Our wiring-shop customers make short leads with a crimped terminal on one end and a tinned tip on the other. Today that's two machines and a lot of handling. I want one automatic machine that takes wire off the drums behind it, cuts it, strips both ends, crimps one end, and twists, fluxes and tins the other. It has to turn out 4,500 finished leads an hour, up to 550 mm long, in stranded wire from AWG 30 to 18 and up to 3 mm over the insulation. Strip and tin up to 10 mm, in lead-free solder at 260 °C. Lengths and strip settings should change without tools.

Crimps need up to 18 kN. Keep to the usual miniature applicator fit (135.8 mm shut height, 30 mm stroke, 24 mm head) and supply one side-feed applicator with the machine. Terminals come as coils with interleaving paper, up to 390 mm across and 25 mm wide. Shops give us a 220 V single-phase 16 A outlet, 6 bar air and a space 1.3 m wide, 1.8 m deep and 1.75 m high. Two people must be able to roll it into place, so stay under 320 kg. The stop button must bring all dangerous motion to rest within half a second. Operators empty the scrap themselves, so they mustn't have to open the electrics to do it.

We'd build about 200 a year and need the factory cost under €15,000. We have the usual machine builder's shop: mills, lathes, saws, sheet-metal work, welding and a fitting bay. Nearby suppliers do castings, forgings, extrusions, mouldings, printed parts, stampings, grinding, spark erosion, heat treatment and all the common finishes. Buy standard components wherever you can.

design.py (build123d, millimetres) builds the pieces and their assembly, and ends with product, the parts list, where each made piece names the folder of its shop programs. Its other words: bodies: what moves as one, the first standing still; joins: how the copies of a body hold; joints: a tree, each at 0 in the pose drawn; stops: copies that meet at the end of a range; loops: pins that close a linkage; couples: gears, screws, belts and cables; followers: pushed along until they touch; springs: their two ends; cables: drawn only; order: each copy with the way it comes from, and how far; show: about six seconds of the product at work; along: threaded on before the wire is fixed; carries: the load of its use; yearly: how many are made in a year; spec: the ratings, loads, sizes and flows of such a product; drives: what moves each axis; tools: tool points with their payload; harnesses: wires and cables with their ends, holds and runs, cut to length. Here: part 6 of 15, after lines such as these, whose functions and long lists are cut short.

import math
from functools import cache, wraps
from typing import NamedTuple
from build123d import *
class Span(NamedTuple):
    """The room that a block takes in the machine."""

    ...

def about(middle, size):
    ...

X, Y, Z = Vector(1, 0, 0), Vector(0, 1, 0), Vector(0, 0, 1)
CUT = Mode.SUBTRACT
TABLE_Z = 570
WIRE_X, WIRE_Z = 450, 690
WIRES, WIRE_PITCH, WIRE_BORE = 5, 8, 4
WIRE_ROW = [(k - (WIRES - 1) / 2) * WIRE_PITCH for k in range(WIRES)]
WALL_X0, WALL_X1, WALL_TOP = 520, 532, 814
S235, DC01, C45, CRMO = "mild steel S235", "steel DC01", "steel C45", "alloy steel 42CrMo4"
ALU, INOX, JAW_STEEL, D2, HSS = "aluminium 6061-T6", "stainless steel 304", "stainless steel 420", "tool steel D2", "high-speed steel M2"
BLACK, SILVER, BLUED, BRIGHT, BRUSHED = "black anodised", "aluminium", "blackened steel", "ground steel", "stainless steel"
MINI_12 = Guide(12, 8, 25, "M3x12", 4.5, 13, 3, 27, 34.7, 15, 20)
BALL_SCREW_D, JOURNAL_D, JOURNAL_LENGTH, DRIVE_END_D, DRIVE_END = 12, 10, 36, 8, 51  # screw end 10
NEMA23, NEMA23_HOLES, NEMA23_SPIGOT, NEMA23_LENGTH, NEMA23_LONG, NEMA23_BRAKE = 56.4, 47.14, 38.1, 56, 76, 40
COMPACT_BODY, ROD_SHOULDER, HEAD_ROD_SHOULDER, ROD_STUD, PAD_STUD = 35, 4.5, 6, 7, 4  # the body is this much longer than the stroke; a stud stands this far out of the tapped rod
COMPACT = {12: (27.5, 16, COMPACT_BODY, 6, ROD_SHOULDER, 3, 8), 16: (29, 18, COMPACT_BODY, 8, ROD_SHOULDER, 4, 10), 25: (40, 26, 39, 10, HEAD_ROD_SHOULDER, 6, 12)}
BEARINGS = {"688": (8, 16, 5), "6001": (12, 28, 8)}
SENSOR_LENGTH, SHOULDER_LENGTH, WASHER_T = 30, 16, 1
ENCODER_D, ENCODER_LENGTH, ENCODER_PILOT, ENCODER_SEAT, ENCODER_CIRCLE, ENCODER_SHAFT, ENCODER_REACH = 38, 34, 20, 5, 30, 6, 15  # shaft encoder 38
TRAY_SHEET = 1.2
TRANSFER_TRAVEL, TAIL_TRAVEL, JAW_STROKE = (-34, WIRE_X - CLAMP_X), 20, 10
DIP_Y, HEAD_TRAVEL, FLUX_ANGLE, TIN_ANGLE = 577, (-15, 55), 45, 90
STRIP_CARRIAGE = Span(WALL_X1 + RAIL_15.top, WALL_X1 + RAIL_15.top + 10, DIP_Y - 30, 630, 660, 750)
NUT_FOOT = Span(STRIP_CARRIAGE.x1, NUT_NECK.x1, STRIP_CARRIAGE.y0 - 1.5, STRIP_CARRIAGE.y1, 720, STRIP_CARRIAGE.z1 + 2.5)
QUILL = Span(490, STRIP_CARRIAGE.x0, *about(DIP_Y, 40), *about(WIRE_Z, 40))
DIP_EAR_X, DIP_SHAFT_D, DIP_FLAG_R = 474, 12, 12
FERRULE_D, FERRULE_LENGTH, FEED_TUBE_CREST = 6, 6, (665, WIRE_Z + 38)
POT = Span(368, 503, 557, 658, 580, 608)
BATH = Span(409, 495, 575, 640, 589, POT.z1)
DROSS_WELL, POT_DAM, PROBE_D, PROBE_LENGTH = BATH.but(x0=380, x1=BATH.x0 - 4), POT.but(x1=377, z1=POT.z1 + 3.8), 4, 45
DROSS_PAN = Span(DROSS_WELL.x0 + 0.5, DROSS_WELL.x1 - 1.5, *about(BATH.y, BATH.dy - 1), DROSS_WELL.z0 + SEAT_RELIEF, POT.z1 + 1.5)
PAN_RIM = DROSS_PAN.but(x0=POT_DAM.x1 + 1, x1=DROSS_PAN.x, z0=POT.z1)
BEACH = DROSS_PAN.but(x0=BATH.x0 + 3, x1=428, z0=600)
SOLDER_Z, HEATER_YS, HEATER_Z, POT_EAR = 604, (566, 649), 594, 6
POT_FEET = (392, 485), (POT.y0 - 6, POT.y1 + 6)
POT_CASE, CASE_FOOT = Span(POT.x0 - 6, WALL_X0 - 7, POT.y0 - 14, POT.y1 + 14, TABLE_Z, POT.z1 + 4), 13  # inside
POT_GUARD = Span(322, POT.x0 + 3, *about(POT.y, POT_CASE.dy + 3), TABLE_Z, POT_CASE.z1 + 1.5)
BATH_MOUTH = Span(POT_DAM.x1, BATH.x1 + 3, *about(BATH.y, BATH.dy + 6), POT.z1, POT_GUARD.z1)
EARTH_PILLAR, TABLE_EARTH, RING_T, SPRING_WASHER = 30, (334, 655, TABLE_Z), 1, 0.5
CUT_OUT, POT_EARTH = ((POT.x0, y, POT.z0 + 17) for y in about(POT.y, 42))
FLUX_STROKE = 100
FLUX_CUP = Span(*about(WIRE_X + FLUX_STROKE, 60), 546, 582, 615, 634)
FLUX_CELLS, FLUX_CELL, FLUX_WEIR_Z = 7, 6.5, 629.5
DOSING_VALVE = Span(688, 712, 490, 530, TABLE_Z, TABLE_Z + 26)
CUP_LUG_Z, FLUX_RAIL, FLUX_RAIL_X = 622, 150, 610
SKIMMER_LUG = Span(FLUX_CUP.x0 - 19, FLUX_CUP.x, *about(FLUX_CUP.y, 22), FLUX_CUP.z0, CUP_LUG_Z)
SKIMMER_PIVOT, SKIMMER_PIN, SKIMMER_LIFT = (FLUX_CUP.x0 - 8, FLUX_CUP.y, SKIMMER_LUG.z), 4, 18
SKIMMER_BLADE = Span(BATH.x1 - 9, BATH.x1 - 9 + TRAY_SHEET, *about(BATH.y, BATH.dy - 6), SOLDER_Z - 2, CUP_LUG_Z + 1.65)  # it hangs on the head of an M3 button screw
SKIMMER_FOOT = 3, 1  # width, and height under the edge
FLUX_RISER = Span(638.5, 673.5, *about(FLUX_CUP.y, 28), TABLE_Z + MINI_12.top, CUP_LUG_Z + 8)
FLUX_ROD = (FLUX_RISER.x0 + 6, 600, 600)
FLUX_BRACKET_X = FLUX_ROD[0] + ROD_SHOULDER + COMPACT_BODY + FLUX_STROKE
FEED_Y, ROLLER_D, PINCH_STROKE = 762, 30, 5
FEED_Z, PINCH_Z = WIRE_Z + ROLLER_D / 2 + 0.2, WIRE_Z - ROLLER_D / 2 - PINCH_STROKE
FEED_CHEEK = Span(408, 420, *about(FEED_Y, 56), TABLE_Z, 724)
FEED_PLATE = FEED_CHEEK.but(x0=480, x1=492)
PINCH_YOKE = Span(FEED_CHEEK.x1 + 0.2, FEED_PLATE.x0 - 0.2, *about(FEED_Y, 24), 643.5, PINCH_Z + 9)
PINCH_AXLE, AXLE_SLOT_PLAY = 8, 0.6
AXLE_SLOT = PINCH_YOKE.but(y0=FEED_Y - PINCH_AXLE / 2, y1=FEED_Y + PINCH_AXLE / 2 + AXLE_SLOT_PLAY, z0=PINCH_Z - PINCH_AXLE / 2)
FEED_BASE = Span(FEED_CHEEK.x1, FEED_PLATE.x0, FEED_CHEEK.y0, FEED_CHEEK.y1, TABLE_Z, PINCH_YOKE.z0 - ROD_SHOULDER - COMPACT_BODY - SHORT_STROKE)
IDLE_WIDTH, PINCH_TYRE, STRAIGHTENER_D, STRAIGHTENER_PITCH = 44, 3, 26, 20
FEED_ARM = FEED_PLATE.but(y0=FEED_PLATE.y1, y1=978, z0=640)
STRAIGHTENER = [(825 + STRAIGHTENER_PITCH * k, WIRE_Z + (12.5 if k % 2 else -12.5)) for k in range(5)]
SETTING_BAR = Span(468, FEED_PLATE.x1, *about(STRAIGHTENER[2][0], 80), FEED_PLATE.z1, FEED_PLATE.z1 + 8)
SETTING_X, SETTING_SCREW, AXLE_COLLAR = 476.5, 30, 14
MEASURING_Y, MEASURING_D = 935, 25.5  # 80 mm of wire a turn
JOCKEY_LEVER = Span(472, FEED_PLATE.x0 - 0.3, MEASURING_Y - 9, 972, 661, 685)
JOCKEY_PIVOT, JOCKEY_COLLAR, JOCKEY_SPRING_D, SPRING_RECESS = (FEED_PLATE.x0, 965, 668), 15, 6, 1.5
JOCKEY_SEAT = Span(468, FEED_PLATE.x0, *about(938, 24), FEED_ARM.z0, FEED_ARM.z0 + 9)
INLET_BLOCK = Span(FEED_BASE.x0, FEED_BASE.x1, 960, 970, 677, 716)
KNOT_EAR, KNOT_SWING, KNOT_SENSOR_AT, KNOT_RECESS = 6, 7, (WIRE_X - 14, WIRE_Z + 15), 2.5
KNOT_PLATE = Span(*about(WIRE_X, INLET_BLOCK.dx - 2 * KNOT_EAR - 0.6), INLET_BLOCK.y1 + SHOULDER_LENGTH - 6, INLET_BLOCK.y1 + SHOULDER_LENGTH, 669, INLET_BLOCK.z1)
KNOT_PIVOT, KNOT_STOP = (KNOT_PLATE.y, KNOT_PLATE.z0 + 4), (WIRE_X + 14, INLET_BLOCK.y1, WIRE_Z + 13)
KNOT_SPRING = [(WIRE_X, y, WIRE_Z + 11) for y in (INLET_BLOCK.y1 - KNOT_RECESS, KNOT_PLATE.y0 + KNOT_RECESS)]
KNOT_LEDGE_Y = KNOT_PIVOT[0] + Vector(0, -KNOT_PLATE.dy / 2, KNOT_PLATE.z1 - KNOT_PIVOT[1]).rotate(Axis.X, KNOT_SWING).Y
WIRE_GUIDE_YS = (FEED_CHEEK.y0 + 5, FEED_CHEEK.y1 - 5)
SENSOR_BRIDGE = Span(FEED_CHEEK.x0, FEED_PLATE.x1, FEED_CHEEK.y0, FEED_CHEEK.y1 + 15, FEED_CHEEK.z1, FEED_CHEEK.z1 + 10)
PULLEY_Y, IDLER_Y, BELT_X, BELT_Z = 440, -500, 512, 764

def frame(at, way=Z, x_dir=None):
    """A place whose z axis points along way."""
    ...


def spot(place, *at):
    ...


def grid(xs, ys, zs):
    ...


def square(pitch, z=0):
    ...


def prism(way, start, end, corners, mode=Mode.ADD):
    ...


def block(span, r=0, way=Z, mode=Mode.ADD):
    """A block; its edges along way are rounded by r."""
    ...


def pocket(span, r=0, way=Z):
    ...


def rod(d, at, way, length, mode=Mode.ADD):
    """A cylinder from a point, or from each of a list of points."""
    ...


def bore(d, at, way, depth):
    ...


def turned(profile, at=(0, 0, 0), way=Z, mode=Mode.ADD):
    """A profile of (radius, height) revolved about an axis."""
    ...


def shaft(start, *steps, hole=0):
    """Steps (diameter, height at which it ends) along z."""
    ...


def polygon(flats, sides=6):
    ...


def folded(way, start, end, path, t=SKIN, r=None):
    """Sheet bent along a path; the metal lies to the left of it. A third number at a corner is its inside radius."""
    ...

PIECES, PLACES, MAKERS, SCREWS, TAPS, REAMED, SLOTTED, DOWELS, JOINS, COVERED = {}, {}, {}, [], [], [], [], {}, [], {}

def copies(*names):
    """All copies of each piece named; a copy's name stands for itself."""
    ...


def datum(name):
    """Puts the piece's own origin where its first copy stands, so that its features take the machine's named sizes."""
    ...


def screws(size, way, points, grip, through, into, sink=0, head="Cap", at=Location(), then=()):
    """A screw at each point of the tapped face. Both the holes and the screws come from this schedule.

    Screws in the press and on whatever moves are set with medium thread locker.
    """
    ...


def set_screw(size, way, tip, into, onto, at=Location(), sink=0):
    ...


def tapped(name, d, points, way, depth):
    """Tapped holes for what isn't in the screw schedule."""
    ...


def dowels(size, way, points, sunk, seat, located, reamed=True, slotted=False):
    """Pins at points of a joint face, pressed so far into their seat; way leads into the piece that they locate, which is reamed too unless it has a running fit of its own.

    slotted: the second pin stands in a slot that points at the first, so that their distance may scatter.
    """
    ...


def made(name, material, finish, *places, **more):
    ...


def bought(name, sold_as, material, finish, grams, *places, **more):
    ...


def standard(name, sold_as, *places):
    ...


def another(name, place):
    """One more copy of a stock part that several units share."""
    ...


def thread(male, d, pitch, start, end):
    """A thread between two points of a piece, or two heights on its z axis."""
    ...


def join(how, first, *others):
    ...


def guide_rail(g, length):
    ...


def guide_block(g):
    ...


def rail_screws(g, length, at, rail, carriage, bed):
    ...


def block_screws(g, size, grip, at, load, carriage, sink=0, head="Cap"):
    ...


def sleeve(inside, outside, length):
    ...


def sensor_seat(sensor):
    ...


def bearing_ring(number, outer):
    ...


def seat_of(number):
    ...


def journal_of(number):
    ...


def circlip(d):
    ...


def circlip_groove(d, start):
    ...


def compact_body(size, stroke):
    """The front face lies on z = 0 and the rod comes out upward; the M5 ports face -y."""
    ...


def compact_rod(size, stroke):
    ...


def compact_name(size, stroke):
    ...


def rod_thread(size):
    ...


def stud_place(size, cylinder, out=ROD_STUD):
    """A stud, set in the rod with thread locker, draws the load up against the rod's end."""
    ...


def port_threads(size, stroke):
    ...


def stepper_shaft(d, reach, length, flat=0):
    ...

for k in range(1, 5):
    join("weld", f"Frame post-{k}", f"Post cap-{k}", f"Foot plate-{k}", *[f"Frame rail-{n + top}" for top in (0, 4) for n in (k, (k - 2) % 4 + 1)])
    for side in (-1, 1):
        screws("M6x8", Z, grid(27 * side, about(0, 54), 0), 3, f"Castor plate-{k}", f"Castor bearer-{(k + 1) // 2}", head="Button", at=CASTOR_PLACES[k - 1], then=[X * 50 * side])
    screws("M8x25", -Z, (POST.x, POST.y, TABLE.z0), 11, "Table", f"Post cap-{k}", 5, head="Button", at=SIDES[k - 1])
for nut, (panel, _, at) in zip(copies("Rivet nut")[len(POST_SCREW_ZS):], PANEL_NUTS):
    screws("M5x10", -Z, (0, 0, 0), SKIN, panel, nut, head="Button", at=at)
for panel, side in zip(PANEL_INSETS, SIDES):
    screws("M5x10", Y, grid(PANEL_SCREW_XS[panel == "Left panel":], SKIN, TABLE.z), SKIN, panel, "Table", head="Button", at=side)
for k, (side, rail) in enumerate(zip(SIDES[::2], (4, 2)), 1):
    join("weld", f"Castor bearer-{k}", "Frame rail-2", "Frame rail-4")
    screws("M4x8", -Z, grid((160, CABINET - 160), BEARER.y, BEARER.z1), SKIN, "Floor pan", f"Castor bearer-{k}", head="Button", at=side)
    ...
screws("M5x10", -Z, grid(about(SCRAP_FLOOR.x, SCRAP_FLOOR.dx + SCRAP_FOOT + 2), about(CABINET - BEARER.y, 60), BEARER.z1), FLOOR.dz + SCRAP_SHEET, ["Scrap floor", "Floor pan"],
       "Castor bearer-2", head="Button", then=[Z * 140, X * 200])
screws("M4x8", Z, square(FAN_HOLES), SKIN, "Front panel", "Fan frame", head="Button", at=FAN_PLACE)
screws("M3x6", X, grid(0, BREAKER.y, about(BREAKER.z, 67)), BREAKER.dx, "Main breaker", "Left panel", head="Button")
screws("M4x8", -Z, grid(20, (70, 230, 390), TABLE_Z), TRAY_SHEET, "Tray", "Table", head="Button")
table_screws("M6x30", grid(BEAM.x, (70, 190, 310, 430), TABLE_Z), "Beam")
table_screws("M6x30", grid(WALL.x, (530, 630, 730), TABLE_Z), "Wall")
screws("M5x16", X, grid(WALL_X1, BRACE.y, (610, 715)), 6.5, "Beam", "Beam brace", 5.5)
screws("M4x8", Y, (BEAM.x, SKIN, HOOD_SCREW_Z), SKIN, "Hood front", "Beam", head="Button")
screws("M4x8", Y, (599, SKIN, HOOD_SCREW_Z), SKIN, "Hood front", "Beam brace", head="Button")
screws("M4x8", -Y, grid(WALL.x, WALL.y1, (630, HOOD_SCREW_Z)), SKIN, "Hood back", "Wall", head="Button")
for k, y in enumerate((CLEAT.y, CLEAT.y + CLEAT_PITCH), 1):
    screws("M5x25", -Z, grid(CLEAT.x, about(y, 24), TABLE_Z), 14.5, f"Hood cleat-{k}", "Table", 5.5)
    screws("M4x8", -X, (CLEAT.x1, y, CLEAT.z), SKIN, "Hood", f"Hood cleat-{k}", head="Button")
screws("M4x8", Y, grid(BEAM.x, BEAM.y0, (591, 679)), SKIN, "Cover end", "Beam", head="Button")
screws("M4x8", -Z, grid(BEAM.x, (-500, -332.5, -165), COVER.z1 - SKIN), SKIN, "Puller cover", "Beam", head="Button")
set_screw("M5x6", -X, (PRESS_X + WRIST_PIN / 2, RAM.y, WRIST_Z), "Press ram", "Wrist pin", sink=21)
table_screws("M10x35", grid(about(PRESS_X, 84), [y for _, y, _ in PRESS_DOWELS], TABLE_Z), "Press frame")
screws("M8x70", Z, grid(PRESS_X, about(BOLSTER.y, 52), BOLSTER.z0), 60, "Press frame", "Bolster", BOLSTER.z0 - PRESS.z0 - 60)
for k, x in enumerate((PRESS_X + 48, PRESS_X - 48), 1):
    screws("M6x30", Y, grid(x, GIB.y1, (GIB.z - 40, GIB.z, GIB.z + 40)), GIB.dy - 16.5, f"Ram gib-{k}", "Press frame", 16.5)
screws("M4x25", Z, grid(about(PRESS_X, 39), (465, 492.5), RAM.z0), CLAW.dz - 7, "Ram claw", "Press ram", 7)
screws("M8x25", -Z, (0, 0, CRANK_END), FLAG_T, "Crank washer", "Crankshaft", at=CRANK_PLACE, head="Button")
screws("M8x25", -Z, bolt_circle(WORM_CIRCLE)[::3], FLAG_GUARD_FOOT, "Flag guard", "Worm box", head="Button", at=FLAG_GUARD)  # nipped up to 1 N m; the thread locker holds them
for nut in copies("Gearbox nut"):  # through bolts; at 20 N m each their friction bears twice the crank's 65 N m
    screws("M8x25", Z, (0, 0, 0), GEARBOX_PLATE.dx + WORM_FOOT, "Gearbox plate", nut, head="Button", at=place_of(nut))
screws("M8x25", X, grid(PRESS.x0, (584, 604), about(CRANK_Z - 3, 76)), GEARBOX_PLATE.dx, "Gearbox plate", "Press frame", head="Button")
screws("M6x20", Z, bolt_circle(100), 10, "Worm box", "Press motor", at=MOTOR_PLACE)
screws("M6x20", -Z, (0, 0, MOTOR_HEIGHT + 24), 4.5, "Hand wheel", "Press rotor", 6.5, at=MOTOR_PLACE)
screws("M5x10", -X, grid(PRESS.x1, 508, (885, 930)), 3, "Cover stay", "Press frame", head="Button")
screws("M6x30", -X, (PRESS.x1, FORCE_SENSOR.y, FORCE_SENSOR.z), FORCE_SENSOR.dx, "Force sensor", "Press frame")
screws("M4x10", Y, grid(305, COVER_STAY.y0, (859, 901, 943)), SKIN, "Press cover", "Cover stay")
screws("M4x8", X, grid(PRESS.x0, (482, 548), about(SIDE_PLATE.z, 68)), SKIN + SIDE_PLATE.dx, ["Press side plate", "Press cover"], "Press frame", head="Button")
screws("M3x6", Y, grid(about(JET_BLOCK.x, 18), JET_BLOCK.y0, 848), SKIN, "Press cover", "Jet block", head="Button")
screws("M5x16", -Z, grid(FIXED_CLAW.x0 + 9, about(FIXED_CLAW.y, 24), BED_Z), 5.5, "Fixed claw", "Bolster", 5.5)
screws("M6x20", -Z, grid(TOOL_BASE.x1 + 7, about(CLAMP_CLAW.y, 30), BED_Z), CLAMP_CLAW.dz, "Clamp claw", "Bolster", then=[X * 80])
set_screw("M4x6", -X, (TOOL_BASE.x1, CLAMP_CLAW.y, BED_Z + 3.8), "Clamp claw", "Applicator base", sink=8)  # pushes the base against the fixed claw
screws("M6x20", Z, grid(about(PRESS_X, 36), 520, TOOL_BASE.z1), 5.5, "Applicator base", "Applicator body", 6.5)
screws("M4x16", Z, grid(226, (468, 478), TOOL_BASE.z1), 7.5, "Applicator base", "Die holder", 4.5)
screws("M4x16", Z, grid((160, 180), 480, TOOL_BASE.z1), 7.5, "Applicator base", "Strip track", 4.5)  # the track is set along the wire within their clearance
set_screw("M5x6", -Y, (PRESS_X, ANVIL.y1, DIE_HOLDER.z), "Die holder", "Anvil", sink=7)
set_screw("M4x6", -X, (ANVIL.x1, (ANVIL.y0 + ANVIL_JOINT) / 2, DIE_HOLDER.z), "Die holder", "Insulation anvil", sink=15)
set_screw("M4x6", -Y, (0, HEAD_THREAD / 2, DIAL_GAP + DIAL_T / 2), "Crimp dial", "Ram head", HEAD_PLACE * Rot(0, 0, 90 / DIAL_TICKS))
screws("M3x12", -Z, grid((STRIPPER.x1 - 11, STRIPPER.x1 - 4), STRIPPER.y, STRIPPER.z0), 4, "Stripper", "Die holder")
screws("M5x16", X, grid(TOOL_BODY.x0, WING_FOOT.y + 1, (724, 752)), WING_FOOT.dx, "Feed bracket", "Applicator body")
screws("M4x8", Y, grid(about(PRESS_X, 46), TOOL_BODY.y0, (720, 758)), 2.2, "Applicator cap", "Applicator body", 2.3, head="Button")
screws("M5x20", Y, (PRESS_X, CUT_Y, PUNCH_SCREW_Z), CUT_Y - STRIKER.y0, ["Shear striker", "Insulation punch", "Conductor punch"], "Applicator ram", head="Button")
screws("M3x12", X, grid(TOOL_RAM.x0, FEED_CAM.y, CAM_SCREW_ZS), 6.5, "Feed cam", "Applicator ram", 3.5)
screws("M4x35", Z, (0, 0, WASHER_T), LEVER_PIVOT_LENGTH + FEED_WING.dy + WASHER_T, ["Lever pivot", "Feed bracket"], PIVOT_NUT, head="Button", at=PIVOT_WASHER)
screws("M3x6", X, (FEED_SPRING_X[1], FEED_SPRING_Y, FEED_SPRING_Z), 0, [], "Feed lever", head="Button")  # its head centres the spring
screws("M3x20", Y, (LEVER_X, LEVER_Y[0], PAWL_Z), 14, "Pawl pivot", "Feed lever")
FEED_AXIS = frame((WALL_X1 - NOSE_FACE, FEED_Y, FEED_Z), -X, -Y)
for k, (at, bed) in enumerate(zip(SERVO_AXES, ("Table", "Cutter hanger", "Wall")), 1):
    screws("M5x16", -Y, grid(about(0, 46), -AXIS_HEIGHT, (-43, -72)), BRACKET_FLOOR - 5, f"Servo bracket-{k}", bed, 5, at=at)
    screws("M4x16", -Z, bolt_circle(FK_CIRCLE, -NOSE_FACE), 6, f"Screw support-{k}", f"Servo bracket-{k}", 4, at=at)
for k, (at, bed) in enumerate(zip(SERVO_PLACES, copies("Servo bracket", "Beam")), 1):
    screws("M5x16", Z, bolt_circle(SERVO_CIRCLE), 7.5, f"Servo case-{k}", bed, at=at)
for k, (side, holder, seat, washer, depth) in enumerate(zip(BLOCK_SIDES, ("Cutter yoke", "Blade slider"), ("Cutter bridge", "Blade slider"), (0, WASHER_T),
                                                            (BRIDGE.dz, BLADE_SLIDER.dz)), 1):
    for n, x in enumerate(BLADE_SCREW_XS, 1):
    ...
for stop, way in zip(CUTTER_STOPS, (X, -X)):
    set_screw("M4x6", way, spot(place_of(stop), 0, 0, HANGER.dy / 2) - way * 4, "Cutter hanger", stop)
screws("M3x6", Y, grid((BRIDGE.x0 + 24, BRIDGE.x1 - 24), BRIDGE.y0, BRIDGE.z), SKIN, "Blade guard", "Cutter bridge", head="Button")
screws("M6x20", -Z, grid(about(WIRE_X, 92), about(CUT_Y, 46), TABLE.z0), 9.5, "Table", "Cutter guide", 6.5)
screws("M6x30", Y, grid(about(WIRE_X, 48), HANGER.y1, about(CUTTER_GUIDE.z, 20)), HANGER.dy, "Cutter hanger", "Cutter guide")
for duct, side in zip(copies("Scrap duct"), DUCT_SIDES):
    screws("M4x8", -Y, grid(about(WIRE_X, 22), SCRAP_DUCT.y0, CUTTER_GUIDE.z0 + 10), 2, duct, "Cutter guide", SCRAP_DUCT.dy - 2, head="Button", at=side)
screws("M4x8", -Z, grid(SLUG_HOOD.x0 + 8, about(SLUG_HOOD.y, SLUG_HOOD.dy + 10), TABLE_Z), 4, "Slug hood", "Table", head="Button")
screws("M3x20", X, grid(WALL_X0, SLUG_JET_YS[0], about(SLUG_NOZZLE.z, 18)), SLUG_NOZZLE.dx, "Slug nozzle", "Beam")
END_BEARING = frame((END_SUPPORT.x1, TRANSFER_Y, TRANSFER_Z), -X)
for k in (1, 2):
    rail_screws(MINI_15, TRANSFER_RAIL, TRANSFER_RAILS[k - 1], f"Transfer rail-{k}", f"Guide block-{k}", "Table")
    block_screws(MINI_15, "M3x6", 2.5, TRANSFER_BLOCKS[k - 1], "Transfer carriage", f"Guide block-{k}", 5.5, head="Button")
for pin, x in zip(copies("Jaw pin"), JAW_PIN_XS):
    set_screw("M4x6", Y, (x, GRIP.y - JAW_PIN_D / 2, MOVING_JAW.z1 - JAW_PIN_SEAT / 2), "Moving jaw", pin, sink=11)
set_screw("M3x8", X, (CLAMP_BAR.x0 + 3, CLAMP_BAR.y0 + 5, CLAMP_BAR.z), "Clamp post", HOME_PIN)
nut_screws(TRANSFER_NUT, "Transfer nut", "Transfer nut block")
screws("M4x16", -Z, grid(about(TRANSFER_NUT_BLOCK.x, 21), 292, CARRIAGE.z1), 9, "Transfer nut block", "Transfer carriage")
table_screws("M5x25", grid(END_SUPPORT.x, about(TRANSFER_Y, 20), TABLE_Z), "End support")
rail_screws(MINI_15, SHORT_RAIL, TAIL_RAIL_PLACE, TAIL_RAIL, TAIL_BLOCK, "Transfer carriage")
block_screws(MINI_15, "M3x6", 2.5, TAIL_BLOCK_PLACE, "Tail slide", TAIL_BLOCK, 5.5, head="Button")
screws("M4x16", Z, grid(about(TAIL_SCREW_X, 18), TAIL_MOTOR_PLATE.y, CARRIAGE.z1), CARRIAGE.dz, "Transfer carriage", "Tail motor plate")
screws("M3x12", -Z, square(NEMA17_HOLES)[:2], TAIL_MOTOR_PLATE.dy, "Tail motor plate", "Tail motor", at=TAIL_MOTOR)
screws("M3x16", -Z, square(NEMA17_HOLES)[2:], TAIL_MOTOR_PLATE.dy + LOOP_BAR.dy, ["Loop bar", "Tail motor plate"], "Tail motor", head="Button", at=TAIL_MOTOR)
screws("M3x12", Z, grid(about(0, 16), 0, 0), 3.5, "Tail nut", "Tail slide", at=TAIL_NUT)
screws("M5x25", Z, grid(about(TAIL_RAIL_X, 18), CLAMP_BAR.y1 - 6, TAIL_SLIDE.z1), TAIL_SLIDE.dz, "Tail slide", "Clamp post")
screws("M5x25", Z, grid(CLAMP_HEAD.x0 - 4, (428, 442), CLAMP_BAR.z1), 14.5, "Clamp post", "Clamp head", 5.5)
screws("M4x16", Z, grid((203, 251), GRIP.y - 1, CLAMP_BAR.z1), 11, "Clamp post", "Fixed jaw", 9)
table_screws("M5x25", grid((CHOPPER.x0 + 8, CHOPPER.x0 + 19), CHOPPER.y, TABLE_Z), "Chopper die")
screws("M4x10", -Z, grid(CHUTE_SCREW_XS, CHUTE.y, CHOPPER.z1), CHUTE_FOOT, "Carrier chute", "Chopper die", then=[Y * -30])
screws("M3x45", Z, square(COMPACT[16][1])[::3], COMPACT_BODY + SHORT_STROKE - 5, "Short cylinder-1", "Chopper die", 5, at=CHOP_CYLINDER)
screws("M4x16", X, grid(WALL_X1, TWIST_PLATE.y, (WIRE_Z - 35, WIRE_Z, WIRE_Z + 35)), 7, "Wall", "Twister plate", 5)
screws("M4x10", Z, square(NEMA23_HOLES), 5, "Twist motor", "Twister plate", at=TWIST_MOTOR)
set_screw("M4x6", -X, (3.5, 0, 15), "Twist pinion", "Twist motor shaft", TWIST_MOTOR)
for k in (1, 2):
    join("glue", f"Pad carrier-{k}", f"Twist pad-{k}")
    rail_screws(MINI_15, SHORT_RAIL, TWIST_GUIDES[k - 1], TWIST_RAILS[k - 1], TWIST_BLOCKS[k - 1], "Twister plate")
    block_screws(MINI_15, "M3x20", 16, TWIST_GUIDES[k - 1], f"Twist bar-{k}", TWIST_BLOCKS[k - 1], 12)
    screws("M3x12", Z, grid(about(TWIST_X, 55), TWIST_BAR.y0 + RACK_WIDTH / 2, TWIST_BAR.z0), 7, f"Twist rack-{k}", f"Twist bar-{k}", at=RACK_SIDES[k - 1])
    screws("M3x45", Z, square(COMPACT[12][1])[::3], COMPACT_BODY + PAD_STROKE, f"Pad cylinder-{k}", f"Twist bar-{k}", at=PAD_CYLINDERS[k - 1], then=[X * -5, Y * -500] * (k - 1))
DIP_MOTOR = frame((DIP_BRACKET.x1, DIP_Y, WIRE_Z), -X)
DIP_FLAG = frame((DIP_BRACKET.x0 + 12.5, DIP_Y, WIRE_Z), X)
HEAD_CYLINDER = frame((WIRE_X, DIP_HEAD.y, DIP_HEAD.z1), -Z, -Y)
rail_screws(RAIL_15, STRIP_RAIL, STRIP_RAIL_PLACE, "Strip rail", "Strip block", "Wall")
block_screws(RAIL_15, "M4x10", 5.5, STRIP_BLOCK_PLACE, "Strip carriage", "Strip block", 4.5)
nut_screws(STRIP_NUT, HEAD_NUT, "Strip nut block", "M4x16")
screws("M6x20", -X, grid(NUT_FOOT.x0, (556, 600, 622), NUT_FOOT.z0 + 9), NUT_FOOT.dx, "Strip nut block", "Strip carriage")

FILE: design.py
dowels("4x10", -X, grid(NUT_FOOT.x0, (624, 560), NUT_FOOT.z1 - 9), 5, "Strip nut block", "Strip carriage", slotted=True)
screws("M4x16", -X, grid(QUILL.x1, about(DIP_Y, 29), about(WIRE_Z, 29)), 5.5, "Strip carriage", "Dip quill", 4.5)
screws("M4x16", -X, grid(STRIP_CARRIAGE.x1, DIP_Y, about(WIRE_Z, 33)), 8, "Dip motor bracket", "Strip carriage", then=[Y * -32, X * 120])
screws("M4x16", Z, square(NEMA23_HOLES), 5, "Dip motor", "Dip motor bracket", at=DIP_MOTOR)
set_screw("M3x8", X, (-DRIVE_END_D / 2, 0, 0), "Dip flag", "Dip shaft", DIP_FLAG)
set_screw("M5x6", -Y, (DIP_EAR_X + 6, DIP_Y + DIP_SHAFT_D / 2 - 1, WIRE_Z), "Dip head", "Dip shaft")
screws("M5x65", Z, square(COMPACT[25][1])[::3], COMPACT[25][2] + JAW_STROKE, "Head cylinder", "Dip head", at=HEAD_CYLINDER)


# ======================================================================== Solder pot and flux shuttle
FLUX_RAIL_PLACE, FLUX_BLOCK_PLACE = Pos(FLUX_RAIL_X, FLUX_CUP.y, TABLE_Z), Pos(FLUX_RISER.x, FLUX_CUP.y, TABLE_Z)
FLUX_CYLINDER = frame(Vector(FLUX_ROD) + X * ROD_SHOULDER, -X, Y)
PROBE = (POT.x0, POT.y, POT.z0 + 5)
EARTH_RINGS = {"Earth pillar": frame(Vector(POT_EARTH) - X * EARTH_PILLAR, -X), "Table": frame(TABLE_EARTH)}
FLUX_GUIDE = "profile rail and carriage miniature 12, standard, 150 long"


@made("Solder pot", "titanium grade 2", "grey steel", POT.corner)
def make_solder_pot():
    with BuildPart() as pot, datum("Solder pot"):
        block(POT, 3)
        for x in POT_FEET[0]:
            block((*about(x, 14), POT.y0 - 12, POT.y1 + 12, POT.z0, POT.z0 + POT_EAR), 4)
        block(POT_DAM, 3)  # shuts the gap under the case toward the terminal box
        pocket(BATH, 5)
        pocket(DROSS_WELL, 3.2)
        bore(10, grid(POT.x0, HEATER_YS, HEATER_Z), X, 105)
        bore(PROBE_D, PROBE, X, PROBE_LENGTH)
    return pot.part


@made("Dross pan", "titanium grade 2", "grey steel", DROSS_PAN.corner)
def make_dross_pan():
    """Hangs in its dry well by rim and lip, clear of the floor, and lifts out. Its lip slopes into the melt; the skimmer's feet ride up it and along the pan's sides, so that solder runs back under the edge and the dross drops in."""
    p, b = DROSS_PAN, BEACH
    with BuildPart() as pan, datum("Dross pan"):
        prism(Z, p.z0, p.z1, [(p.x0, p.y0, 3), (p.x1, p.y0), (p.x1, p.y1), (p.x0, p.y1, 3)])
        block(PAN_RIM, 3)
        prism(Y, p.y0, p.y1, [(p.x1, POT.z1), (b.x0, POT.z1), (b.x0, b.z0), (b.x1, b.z0), (b.x1, b.z0 + 1.5), (BATH.x0, p.z1), (p.x1, p.z1)])
        pocket((p.x0 + 1.5, p.x1 - 1.5, *about(p.y, SKIMMER_BLADE.dy - 2 * SKIMMER_FOOT[0] - 2), p.z0 + 1.5, p.z1), 4)
    return pan.part


@bought("Pot spacer", "steatite spacer 12 x 4.5 x 10", "steatite", "white ceramic", 3, *[Pos(*p) for p in grid(*POT_FEET, TABLE_Z)])
def make_pot_spacer():
    return sleeve(4.5, 12, POT.z0 - TABLE_Z)


@bought("Pot heater", "cartridge heater 10 x 100 with ceramic lead-out, 230 V 250 W", "stainless steel", BRUSHED, 40, *[frame((POT.x0, y, HEATER_Z), X) for y in HEATER_YS])
def make_pot_heater():
    with BuildPart() as heater:
        shaft(-6, (7, 0), (10, 100))
    return heater.part


@bought("Pot probe", f"temperature probe K, {PROBE_D} x {PROBE_LENGTH}, cable, 900 C", "stainless steel", BRUSHED, 4, frame(PROBE, X))
def make_pot_probe():
    with BuildPart() as probe:
        shaft(-18, (5, 0), (PROBE_D, PROBE_LENGTH))
    return probe.part


@bought("Pot cut-out", "ceramic thermal cut-out, 350 C, manual reset, 10 A, stud M4", "steatite", "white ceramic", 9, frame(CUT_OUT, -X), threads=[thread(True, 4, 0.7, 0, -5)])
def make_pot_cut_out():
    with BuildPart() as switch:
        shaft(-5, (4, 0), (16, 11), (4, 14))
        for x in about(0, 11):
            block((*about(x, 0.8), -2.4, 2.4, 11, 12))
    return switch.part


@bought("Earth pillar", "male-female hexagon standoff M4 x 30 + 8, 7 across flats, stainless", "stainless steel", BRUSHED, 9, frame(POT_EARTH, -X), threads=[thread(True, 4, 0.7, 0, -8)])
def make_earth_pillar():
    """Keeps the earth lead and its nickel ring away from the pot's heat."""
    with BuildPart() as pillar:
        prism(Z, 0, EARTH_PILLAR, polygon(7))
        rod(4, (0, 0, 0), -Z, 8)
    return pillar.part


@standard("Ring washer", "DIN137 M4", *[at * Pos(0, 0, RING_T) for at in EARTH_RINGS.values()])
def make_ring_washer():  # drawn pressed flat
    return sleeve(4.3, 9, SPRING_WASHER)


@bought("Pot blanket", "ceramic fibre blanket 13 thick, 1200 C, 180 x 190", "ceramic fibre", "white ceramic", 45, POT_CASE.corner)
def make_pot_blanket():
    """Drawn as it is packed under the pot and up its sides."""
    with BuildPart() as blanket, datum("Pot blanket"):
        block(Span(POT.x0, POT_CASE.x1, *about(POT.y, POT_CASE.dy - 1), TABLE_Z, POT.z1), 2, X)
        pocket(POT)
        pocket(POT.but(x1=BATH.x0, z0=TABLE_Z))
        for x, y, _ in grid(*POT_FEET, 0):
            pocket((*about(x, 15), *about(y + math.copysign(3, y - POT.y), 20), TABLE_Z, POT.z1))
    return blanket.part


def pot_hood(span):
    """An arch with a foot on either side."""
    s = span
    folded(X, s.x0, s.x1, [(s.y0 - CASE_FOOT, s.z0), (s.y0, s.z0), (s.y0, s.z1), (s.y1, s.z1), (s.y1, s.z0), (s.y1 + CASE_FOOT, s.z0)], TRAY_SHEET)


@made("Pot case", INOX, BRUSHED, POT_CASE.corner)
def make_pot_case():
    """Shuts the pot and its blanket in, and leaves only the bath and the dross pan open."""
    c = POT_CASE
    with BuildPart() as case, datum("Pot case"):
        pot_hood(c)
        folded(Y, c.y0 + 3, c.y1 - 3, [(c.x1, c.z1), (c.x1 + 3, c.z1), (c.x1 + 3, c.z0 + 1)], TRAY_SHEET)
        pocket(BATH_MOUTH, 8)
        for x0, x1, y in ((c.x0, c.x1 - 20, c.y0), (c.x0, POT_GUARD.x1 + 1, c.y1), (*about(WIRE_X, 56), c.y1)):  # the feet leave room for the guard and the table's holes
            pocket((x0, x1, *about(y, 3 * CASE_FOOT), c.z0, c.z0 + 3))
    return case.part


@made("Pot guard", INOX, BRUSHED, POT_GUARD.corner)
def make_pot_guard():
    """A terminal box over the heaters' ends and the cut-out; it laps over the pot's case."""
    g = POT_GUARD
    with BuildPart() as guard, datum("Pot guard"):
        pot_hood(g)
        folded(Y, g.y0 + 3, g.y1 - 3, [(g.x0 - 3, g.z0 + 1), (g.x0 - 3, g.z1), (g.x0, g.z1)], TRAY_SHEET)
    return guard.part


@made("Flux cup", "stainless steel 316", BRUSHED, FLUX_CUP.corner)
def make_flux_cup():
    c = FLUX_CUP
    cells = [c.x + (k - FLUX_CELLS // 2) * WIRE_PITCH for k in range(FLUX_CELLS)]
    with BuildPart() as cup, datum("Flux cup"):
        block(c, 5)
        block(c.but(x0=c.x, x1=c.x1 + 20, z1=CUP_LUG_Z), 3)
        lug = SKIMMER_LUG
        prism(Z, lug.z0, lug.z1, [(lug.x0, lug.y0, 3), (c.x0, lug.y0, 3), (c.x0, lug.y0 - 3.5), (c.x, lug.y), (c.x0, lug.y1 + 3.5), (c.x0, lug.y1, 3), (lug.x0, lug.y1, 3)])
        for k, x in enumerate(cells):  # narrow cells, joined at alternate ends, keep the flux from slopping
            pocket((*about(x, FLUX_CELL), c.y0 + 2, c.y1 - 2, c.z0 + 2, c.z1), 3)
            if k:
                pocket((x - WIRE_PITCH, x, *about(c.y + (-1) ** k * (c.dy / 2 - 9), FLUX_CELL), c.z0 + 2, c.z1))
        pocket((*about(c.x + WIRE_PITCH, 3.5), c.y0, c.y0 + 5, FLUX_WEIR_Z, c.z1))  # weir over the sump
    return cup.part


@made("Skimmer", INOX, BRUSHED, SKIMMER_BLADE.corner)
def make_skimmer():
    """Hinged on the cup's lug by two ears; its weight keeps it down."""
    b, (x, y, z), (foot, rise), t = SKIMMER_BLADE, SKIMMER_PIVOT, SKIMMER_FOOT, TRAY_SHEET
    near, far = about(y, SKIMMER_LUG.dy + 0.6)
    with BuildPart() as skimmer, datum("Skimmer"):
        folded(Y, near + t + 0.5, b.y1, [(x + 4, b.z1 + t), (b.x0, b.z1 + t), (b.x0, b.z0)], t)
        pocket((b.x0, b.x0 + 3, near, b.y0, b.z0, FLUX_CUP.z1))
        pocket((b.x0 + 14, WALL_X1, far - t - 0.5, POT.y1, b.z0, FLUX_CUP.z1), 3)
        pocket(b.but(y0=b.y0 + foot, y1=b.y1 - foot, z1=b.z0 + rise))
        folded(X, *about(x, 8), [(near, z - 3.7), (near, b.z1), (far, b.z1), (far, z - 3.7)], t)
        bore(SKIMMER_PIN + 0.2, (x, near - t, z), Y, far - near + 2 * t)
    return skimmer.part


@made("Flux arm", ALU, BLACK, Pos(*FLUX_ROD), threads=[thread(False, 4, 0.7, (0, 0, 0), (-10, 0, 0))])
def make_flux_arm():
    r = FLUX_RISER
    with BuildPart() as arm, datum("Flux arm"):
        prism(Y, r.y0, r.y1, [(r.x0, r.z0), (r.x1, r.z0), (r.x1, r.z0 + 9), (r.x0 + 6, r.z0 + 9), (r.x0 + 6, r.z1, 3), (FLUX_CUP.x1 + 2, r.z1),
                              (FLUX_CUP.x1 + 2, CUP_LUG_Z), (r.x0, CUP_LUG_Z, 3)])
        block((FLUX_ROD[0] - 10, FLUX_ROD[0], r.y1, FLUX_ROD[1] + 10, r.z0, FLUX_ROD[2] + 10))
        bore(4, FLUX_ROD, -X, 10)
    return arm.part


@bought("Flux rail", FLUX_GUIDE, "bearing steel", BRIGHT, 98, FLUX_RAIL_PLACE)
def make_flux_rail():
    return guide_rail(MINI_12, FLUX_RAIL)


@bought("Flux block", FLUX_GUIDE, "bearing steel", BRIGHT, 34, FLUX_BLOCK_PLACE)
def make_flux_block():
    return guide_block(MINI_12)


@bought("Flux cylinder", compact_name(16, FLUX_STROKE), "aluminium", SILVER, 230, FLUX_CYLINDER, threads=port_threads(16, FLUX_STROKE))
def make_flux_cylinder():
    return compact_body(16, FLUX_STROKE)


@bought("Flux piston", compact_name(16, FLUX_STROKE), "stainless steel", BRIGHT, 50, FLUX_CYLINDER, threads=rod_thread(16))
def make_flux_piston():
    return compact_rod(16, FLUX_STROKE)


FLUX_STUD = another("Rod stud", stud_place(16, FLUX_CYLINDER))


@bought("Flux switch", "magnetic cylinder sensor for a groove, PNP 24 V, with lead and clamp screw", "PA6", "black plastic", 3,
        *[FLUX_CYLINDER * Pos(COMPACT[16][0] / 2, 0, -COMPACT_BODY / 2 - z) for z in (0, FLUX_STROKE)])
def make_flux_switch():
    with BuildPart() as switch:
        block((-3, 2, -2.5, 2.5, -11, 11), 1, X)
    return switch.part


@made("Flux cylinder foot", ALU, BLACK, Pos(FLUX_BRACKET_X, FLUX_ROD[1], TABLE_Z))
def make_flux_cylinder_foot():
    with BuildPart() as foot:
        prism(Y, -28, 28, [(-22, 0), (6, 0), (6, 46), (0, 46), (0, 8), (-22, 8)])
    return foot.part


DOSING_INLET, DOSING_OUTLET = (DOSING_VALVE.x, DOSING_VALVE.y0, DOSING_VALVE.z1 - 6), (DOSING_VALVE.x, DOSING_VALVE.y1 - 7, DOSING_VALVE.z1)


@bought("Dosing valve", "media-separated solenoid valve 2/2, normally closed, PVDF, push-in 4 mm tube, 24 V DC 2.5 W", "PVDF", "black plastic", 70, DOSING_VALVE.corner)
def make_dosing_valve():
    """Opens for a moment while the cup is parked under the spout; drawn open."""
    v = DOSING_VALVE
    with BuildPart() as valve, datum("Dosing valve"):
        block(v, 2)
        block((*about(v.x, 44), *about(v.y, 12), v.z0, v.z0 + 3), 3)
        block((*about(v.x, 20), v.y0 + 2, v.y0 + 24, v.z1, v.z1 + 28), 2)  # coil
        bore(2, DOSING_INLET, Y, v.dy - 6)
        bore(2.5, DOSING_OUTLET, -Z, 8)
    return valve.part

for k, at in enumerate(grid(*POT_FEET, TABLE_Z), 1):
    screws("M4x25", -Z, at, POT.z0 + POT_EAR - TABLE_Z, ["Solder pot", f"Pot spacer-{k}"], "Table")
for k, y in enumerate(HEATER_YS, 1):
    set_screw("M4x6", -Z, (POT_DAM.x, y, HEATER_Z + 5), "Solder pot", f"Pot heater-{k}", sink=1)
set_screw("M4x6", Z, (POT.x0 + 6, POT.y, PROBE[2] - PROBE_D / 2), "Solder pot", "Pot probe")
tapped("Solder pot", 4, [CUT_OUT], X, 7)
tapped("Solder pot", 4, [POT_EARTH], X, 9.2)
for k, (owner, at) in enumerate(EARTH_RINGS.items(), 1):  # each holds a ring of the earth lead
    screws("M4x8", -Z, (0, 0, 0), RING_T + SPRING_WASHER, f"Ring washer-{k}", owner, head="Button", at=at)
screws("M4x8", -Z, grid(about(DOSING_VALVE.x, 34), DOSING_VALVE.y, TABLE_Z), 3, "Dosing valve", "Table", head="Button")
screws("M4x8", -Z, grid(POT_GUARD.x0 + 20, about(POT.y, POT_GUARD.dy + 16), TABLE_Z), TRAY_SHEET, "Pot guard", "Table", head="Button")
screws("M4x8", -Z, [(POT_CASE.x1 - 10, POT_CASE.y0 - 8, TABLE_Z), *grid((POT_FEET[0][0], POT_CASE.x1 - 10), POT_CASE.y1 + 8, TABLE_Z)], TRAY_SHEET, "Pot case", "Table", head="Button")
join("clamp", "Flux cylinder", *copies("Flux switch"))
rail_screws(MINI_12, FLUX_RAIL, FLUX_RAIL_PLACE, "Flux rail", "Flux block", "Table")
block_screws(MINI_12, "M3x12", 9, FLUX_BLOCK_PLACE, "Flux arm", "Flux block")
screws("M3x12", -Z, grid(FLUX_CUP.x1 + 11, about(FLUX_CUP.y, 12), CUP_LUG_Z), 8, "Flux arm", "Flux cup")
screws("M3x6", -Z, (SKIMMER_LUG.x0 + 4, SKIMMER_LUG.y, CUP_LUG_Z), 0, [], "Flux cup", head="Button")
SKIMMER_STOP = SCREWS[-1].copy
for way in (-Y, Y):
    dowels(f"{SKIMMER_PIN}x10", way, [Vector(SKIMMER_PIVOT) + way * (SKIMMER_LUG.dy / 2)], 7, "Flux cup", "Skimmer", reamed=False)
join("rests", "Solder pot", "Dross pan")
screws("M4x16", Z, square(COMPACT[16][1], -COMPACT_BODY - FLUX_STROKE), 6, "Flux cylinder foot", "Flux cylinder", at=FLUX_CYLINDER)
screws("M5x16", -Z, grid(FLUX_BRACKET_X - 13, about(FLUX_ROD[1], 42), TABLE_Z), 8, "Flux cylinder foot", "Table")


# ======================================================================== Feeder and straightener
FEED_BEARINGS = [frame((x, FEED_Y, FEED_Z), X) for x in (FEED_CHEEK.x1 - BEARINGS["6001"][2], FEED_PLATE.x0)]
PINCH_CYLINDER = frame((WIRE_X, FEED_Y, PINCH_YOKE.z0 - ROD_SHOULDER))
PINCH_PLACE = frame((WIRE_X - IDLE_WIDTH / 2, FEED_Y, PINCH_Z), X)
STRAIGHTENER_PLACES = [frame((WIRE_X - IDLE_WIDTH / 2, y, z), X) for y, z in STRAIGHTENER]
IDLER_PLACE = frame((BELT_X - 7, IDLER_Y, BELT_Z), X)
ROLLER_BEARINGS = [at * Pos(0, 0, z) for at in (*STRAIGHTENER_PLACES, PINCH_PLACE) for z in (0, IDLE_WIDTH - 5)] + [IDLER_PLACE, IDLER_PLACE * Pos(0, 0, 9)]
ENCODER = frame((FEED_PLATE.x0 + ENCODER_SEAT, MEASURING_Y, WIRE_Z + MEASURING_D / 2), -X, -Z)
WIRE_SENSOR = Pos(WIRE_X + WIRE_PITCH, FEED_CHEEK.y1 + 7, SENSOR_BRIDGE.z0)  # over the bare wire between straightener and guide
SHAFT_ENCODER = "shaft encoder 38 solid, 1000 a turn, 24 V"
JOCKEY_PLACE = frame((WIRE_X + WIRE_ROW[-1] - BEARINGS["6001"][2] / 2, MEASURING_Y, WIRE_Z - BEARINGS["6001"][1] / 2), X)
JOCKEY_SPRING = grid(JOCKEY_LEVER.x, JOCKEY_SEAT.y, (JOCKEY_SEAT.z1 - SPRING_RECESS, JOCKEY_LEVER.z0 + SPRING_RECESS))
KNOT_SENSOR = frame((KNOT_SENSOR_AT[0], KNOT_LEDGE_Y + 0.2, KNOT_SENSOR_AT[1]), Y)
SETTING_SCREWS = [Pos(SETTING_X, y, z + AXLE_COLLAR / 2 + SETTING_SCREW) for y, z in STRAIGHTENER[1::2]]


def cheek_features(face, outward):
    """The feed roller's bearing seat, and the slot that guides the pinch roller's axle."""
    bore(seat_of("6001"), (face, FEED_Y, FEED_Z), outward, BEARINGS["6001"][2])  # housing seat 6001
    bore(24, (face, FEED_Y, FEED_Z), outward, FEED_CHEEK.dx)
    pocket((*about(face, 2 * FEED_CHEEK.dx), *about(FEED_Y, 8.1), PINCH_Z - 5, PINCH_Z + PINCH_STROKE + 5), 3, X)


@made("Feed cheek", ALU, BLACK, FEED_CHEEK.corner)
def make_feed_cheek():
    with BuildPart() as cheek, datum("Feed cheek"):
        block(FEED_CHEEK)
        cheek_features(FEED_CHEEK.x1, -X)
    return cheek.part


@made("Feed plate", ALU, BLACK, FEED_PLATE.corner)
def make_feed_plate():
    p = FEED_PLATE
    with BuildPart() as plate, datum("Feed plate"):
        prism(X, p.x0, p.x1, [(p.y0, p.z0), (p.y1, p.z0), (p.y1, FEED_ARM.z0, 10), (FEED_ARM.y1, FEED_ARM.z0, 6), (FEED_ARM.y1, p.z1, 6), (p.y0, p.z1)])
        cheek_features(p.x0, X)
        bore(ENCODER_PILOT, ENCODER.position, -X, ENCODER_SEAT)
        bore(ENCODER_D + 0.5, ENCODER.position, X, p.dx)
        for y, z in STRAIGHTENER[1::2]:  # the upper rollers are set to the wire in slots
            pocket((p.x0, p.x1, *about(y, 6.6), *about(z, 14)), 3, X)
    return plate.part


@made("Feed base", ALU, BLACK, FEED_BASE.corner)
def make_feed_base():
    with BuildPart() as base, datum("Feed base"):
        block(FEED_BASE)
    return base.part


@made("Feed roller", C45, BRIGHT, FEED_AXIS)
def make_feed_roller():
    near, far = (FEED_AXIS.position.X - x for x in (FEED_PLATE.x0, FEED_CHEEK.x1))
    with BuildPart() as roller:  # the barrel is knurled
        shaft(-DRIVE_END, (DRIVE_END_D, -JOURNAL_LENGTH), (journal_of("6001"), near), (16, near + 6), (ROLLER_D, far - 6), (16, far), (journal_of("6001"), far + 9))
    return roller.part


FEED_OUTERS, FEED_INNERS = ([another(f"Ball bearing {ring}", at) for at in FEED_BEARINGS] for ring in ("outer", "inner"))


def idle_bore(width):
    """The inside of a roller on two 688 bearings, from its far end back."""
    seat, depth = seat_of("688"), BEARINGS["688"][2]
    return [(seat / 2, width), (seat / 2, width - depth), (7, width - depth), (7, depth), (seat / 2, depth), (seat / 2, 0)]


@made("Pinch roller", C45, BRIGHT, PINCH_PLACE)
def make_pinch_roller():
    r = ROLLER_D / 2 - PINCH_TYRE
    with BuildPart() as roller:
        turned([(r, 0, 1), (r, IDLE_WIDTH, 1), *idle_bore(IDLE_WIDTH)])
    return roller.part


@made("Pinch tyre", "rubber PU", "#c9a24a rubber", PINCH_PLACE)
def make_pinch_tyre():
    """Gives a little under each wire, so that all five are gripped alike."""
    with BuildPart() as tyre:
        shaft(0, (ROLLER_D, IDLE_WIDTH), hole=ROLLER_D - 2 * PINCH_TYRE + 0.1)
    return tyre.part


@made("Straightener roller", C45, BLUED, *STRAIGHTENER_PLACES)
def make_straightener_roller():
    r = STRAIGHTENER_D / 2
    grooves = [p for x in WIRE_ROW for p in ((r, IDLE_WIDTH / 2 + x - 2), (r - 2, IDLE_WIDTH / 2 + x, 0.6), (r, IDLE_WIDTH / 2 + x + 2))]
    with BuildPart() as roller:
        turned([(r, 0), *grooves, (r, IDLE_WIDTH), *idle_bore(IDLE_WIDTH)])
    return roller.part


@standard("Roller bearing outer", "BEARING 688", *ROLLER_BEARINGS)
def make_roller_bearing_outer():
    return bearing_ring("688", True)


@standard("Roller bearing inner", "BEARING 688", *ROLLER_BEARINGS)
def make_roller_bearing_inner():
    return bearing_ring("688", False)


END_OUTER, END_INNER = (another(f"Roller bearing {ring}", END_BEARING) for ring in ("outer", "inner"))  # the transfer screw's free end runs in one too
join("press", "End support", END_OUTER)
join("press", "Transfer screw", END_INNER)


@made("Roller axle", C45, BRIGHT, *STRAIGHTENER_PLACES)
def make_roller_axle():
    with BuildPart() as axle:
        shaft(-2.5, (journal_of("688"), IDLE_WIDTH), (10.5, IDLE_WIDTH + 1), (AXLE_COLLAR, FEED_PLATE.x0 - WIRE_X + IDLE_WIDTH / 2))
        circlip_groove(8, -1)
    return axle.part


@bought("Roller circlip", "shaft circlip DIN 471 8 x 0.8, groove 7.6 x 0.9", "spring steel", BLUED, 0.2, *[at * Pos(0, 0, -1) for at in STRAIGHTENER_PLACES], flexible=True)
def make_roller_circlip():
    return circlip(8)


@bought("Encoder case", SHAFT_ENCODER, "aluminium", SILVER, 80, ENCODER)
def make_encoder_case():
    with BuildPart() as case:
        shaft(-ENCODER_LENGTH, (ENCODER_D, 0), (ENCODER_PILOT, ENCODER_SEAT))
        rod(12, (0, 0, 10 - ENCODER_LENGTH), X, ENCODER_D / 2 + 14)  # socket
        bore(ENCODER_SHAFT + 0.1, (0, 0, ENCODER_SEAT), -Z, ENCODER_LENGTH)
    return case.part


@bought("Encoder shaft", SHAFT_ENCODER, "stainless steel", BRIGHT, 11, ENCODER * Rot(0, 0, 180))
def make_encoder_shaft():
    return stepper_shaft(ENCODER_SHAFT, ENCODER_REACH, ENCODER_LENGTH, flat=9)


@made("Measuring wheel", ALU, SILVER, ENCODER)
def make_measuring_wheel():
    """Its knurled rim rolls on the nearest wire."""
    wire = ENCODER.position.X - WIRE_X - WIRE_ROW[-1]
    with BuildPart() as wheel:
        shaft(ENCODER_SEAT + 1, (15, wire - WIRE_PITCH / 2), (MEASURING_D, wire + WIRE_PITCH / 2), hole=ENCODER_SHAFT)
    return wheel.part


@made("Pinch yoke", ALU, BLACK, Pos(WIRE_X, FEED_Y, PINCH_YOKE.z0), threads=[thread(False, 4, 0.7, 0, 9)])
def make_pinch_yoke():
    """The roller, with its axle pressed in, drops into the open slots; their floors push it up, and set screws hold it against their front flanks."""
    y = PINCH_YOKE
    with BuildPart() as yoke, datum("Pinch yoke"):
        block(y)
        pocket((*about(WIRE_X, IDLE_WIDTH + 2), y.y0, y.y1, y.z0 + 9, y.z1))
        pocket(AXLE_SLOT)
        bore(4, (WIRE_X, FEED_Y, y.z0), Z, 9)
    return yoke.part


@standard("Pinch axle", "ISO2338 8x80", frame((WIRE_X - 40, FEED_Y, PINCH_Z), X))
def make_pinch_axle():
    return sleeve(0, PINCH_AXLE, 80)


PINCH_BODY, PINCH_PISTON = (another(name, PINCH_CYLINDER) for name in ("Short cylinder", "Short piston"))  # the wires stop it half way
PINCH_STUD = another("Rod stud", stud_place(16, PINCH_CYLINDER))


def wire_ways(x, y, z):
    """A bore for each wire through a guide 10 thick, with a lead-in at the rear."""
    for aside in WIRE_ROW:
        turned([(0, -5), (WIRE_BORE / 2, -5), (WIRE_BORE / 2, 3.5), (WIRE_BORE / 2 + 1.5, 5), (0, 5)], (x + aside, y, z), Y, CUT)


@made("Wire guide", "acetal (POM)", "white plastic", *[Pos(WIRE_X, y, WIRE_Z) for y in WIRE_GUIDE_YS])
def make_wire_guide():
    with BuildPart() as guide:
        block((*about(0, FEED_BASE.dx), -5, 5, -10, SENSOR_BRIDGE.z0 - WIRE_Z - 0.5))  # with the bridge, the two guides shut the roller in
        wire_ways(0, 0, 0)
        bore(FERRULE_D - 0.1, grid(WIRE_ROW, -5, 0), Y, FERRULE_LENGTH)
    return guide.part


@made("Setting bar", ALU, BLACK, SETTING_BAR.corner)
def make_setting_bar():
    with BuildPart() as bar, datum("Setting bar"):
        block(SETTING_BAR, 3)
    return bar.part


@bought("Setting screw", "knurled thumb screw DIN 653 M6 x 30", "steel", "zinc steel", 23, *SETTING_SCREWS, threads=[thread(True, 6, 1, 0, -SETTING_SCREW)])
def make_setting_screw():
    with BuildPart() as screw:
        shaft(-SETTING_SCREW, (6, 0), (24, 5))
        chamfer(screw.edges().filter_by(GeomType.CIRCLE).sort_by(SortBy.RADIUS)[-2:], 0.5)
    return screw.part


SETTING_NUTS = [another("Nut M6", Pos(SETTING_X, at.position.Y, SETTING_BAR.z1)) for at in SETTING_SCREWS]


@made("Jockey lever", ALU, BLACK, JOCKEY_LEVER.corner)
def make_jockey_lever():
    """Its roller presses the wire up against the measuring wheel."""
    j, neck = JOCKEY_LEVER, 2 * JOCKEY_PIVOT[2] - JOCKEY_LEVER.z0
    with BuildPart() as lever, datum("Jockey lever"):
        prism(X, j.x0, j.x1, [(j.y0, j.z0, 2), (j.y1, j.z0, 6), (j.y1, neck, 6), (j.y0 + 18, neck, 3), (j.y0 + 18, j.z1, 6), (j.y0, j.z1, 6)])
        rod(JOCKEY_COLLAR, spot(JOCKEY_PLACE, 0, 0, BEARINGS["6001"][2]), X, j.dx)
        bore(8, JOCKEY_PIVOT, -X, j.dx + 1)
        bore(JOCKEY_SPRING_D, JOCKEY_SPRING[1], -Z, SPRING_RECESS)
    return lever.part


JOCKEY_OUTER, JOCKEY_INNER = (another(f"Ball bearing {ring}", JOCKEY_PLACE) for ring in ("outer", "inner"))


@made("Jockey axle", C45, BRIGHT, JOCKEY_PLACE)
def make_jockey_axle():
    with BuildPart() as axle:
        shaft(-2, (JOCKEY_COLLAR, 0), (journal_of("6001"), BEARINGS["6001"][2]))
    return axle.part


@made("Jockey seat", ALU, BLACK, JOCKEY_SEAT.corner)
def make_jockey_seat():
    with BuildPart() as seat, datum("Jockey seat"):
        block(JOCKEY_SEAT)
        bore(JOCKEY_SPRING_D, JOCKEY_SPRING[0], Z, SPRING_RECESS)
    return seat.part


@bought("Jockey spring", "compression spring 0.6 x 5.6 x 21, fitted 15", "spring steel", "steel", 0.4, Pos(*JOCKEY_SPRING[0]))
def make_jockey_spring():
    return sleeve(4.4, 5.6, JOCKEY_SPRING[1][2] - JOCKEY_SPRING[0][2])


@made("Inlet block", ALU, BLACK, INLET_BLOCK.corner,
      threads=[thread(False, 8, 1, *[spot(INLET_BLOCK.corner.inverse(), KNOT_SENSOR_AT[0], y, KNOT_SENSOR_AT[1]) for y in (INLET_BLOCK.y1, INLET_BLOCK.y0)])])
def make_inlet_block():
    b, p = INLET_BLOCK, KNOT_PLATE
    with BuildPart() as inlet, datum("Inlet block"):
        block(b)
        block(b.but(y1=KNOT_LEDGE_Y, z0=b.z1 - 4))  # the knot plate stops on this ledge
        for x in (b.x0, b.x1 - KNOT_EAR):  # ears of its hinge
            prism(X, x, x + KNOT_EAR, [(b.y1, b.z0), (b.y1 + 5, b.z0), (b.y1 + 5, p.z0 - 1), (p.y1 + 2, p.z0 - 1), (p.y1 + 2, b.z0 + 7), (b.y1, b.z0 + 7)])
        bore(4, (b.x0, *KNOT_PIVOT), X, b.dx)
        bore(6, KNOT_SPRING[0], Y, KNOT_RECESS)
        wire_ways(WIRE_X, b.y, WIRE_Z)
        sensor_seat(KNOT_SENSOR)
    return inlet.part


@made("Knot plate", ALU, BLACK, KNOT_PLATE.corner)
def make_knot_plate():
    """A hinged flap: a knot on any wire can't pass its holes, and tips it up to the sensor."""
    p = KNOT_PLATE
    with BuildPart() as plate, datum("Knot plate"):
        block(p)
        bore(WIRE_BORE, [(WIRE_X + x, p.y0, WIRE_Z) for x in WIRE_ROW], Y, p.dy)
        bore(5.5, KNOT_STOP, Y, SHOULDER_LENGTH)
        bore(6, KNOT_SPRING[1], -Y, KNOT_RECESS)
        for x, way in ((p.x0, X), (p.x1, -X)):
            bore(4.1, (x, *KNOT_PIVOT), way, 6)
    return plate.part


KNOT_PINS = [another("Dowel 4x10", frame((x, *KNOT_PIVOT), way)) for x, way in ((INLET_BLOCK.x0, X), (INLET_BLOCK.x1, -X))]


KNOT_RETURN = another("Jockey spring", frame(KNOT_SPRING[0], Y))
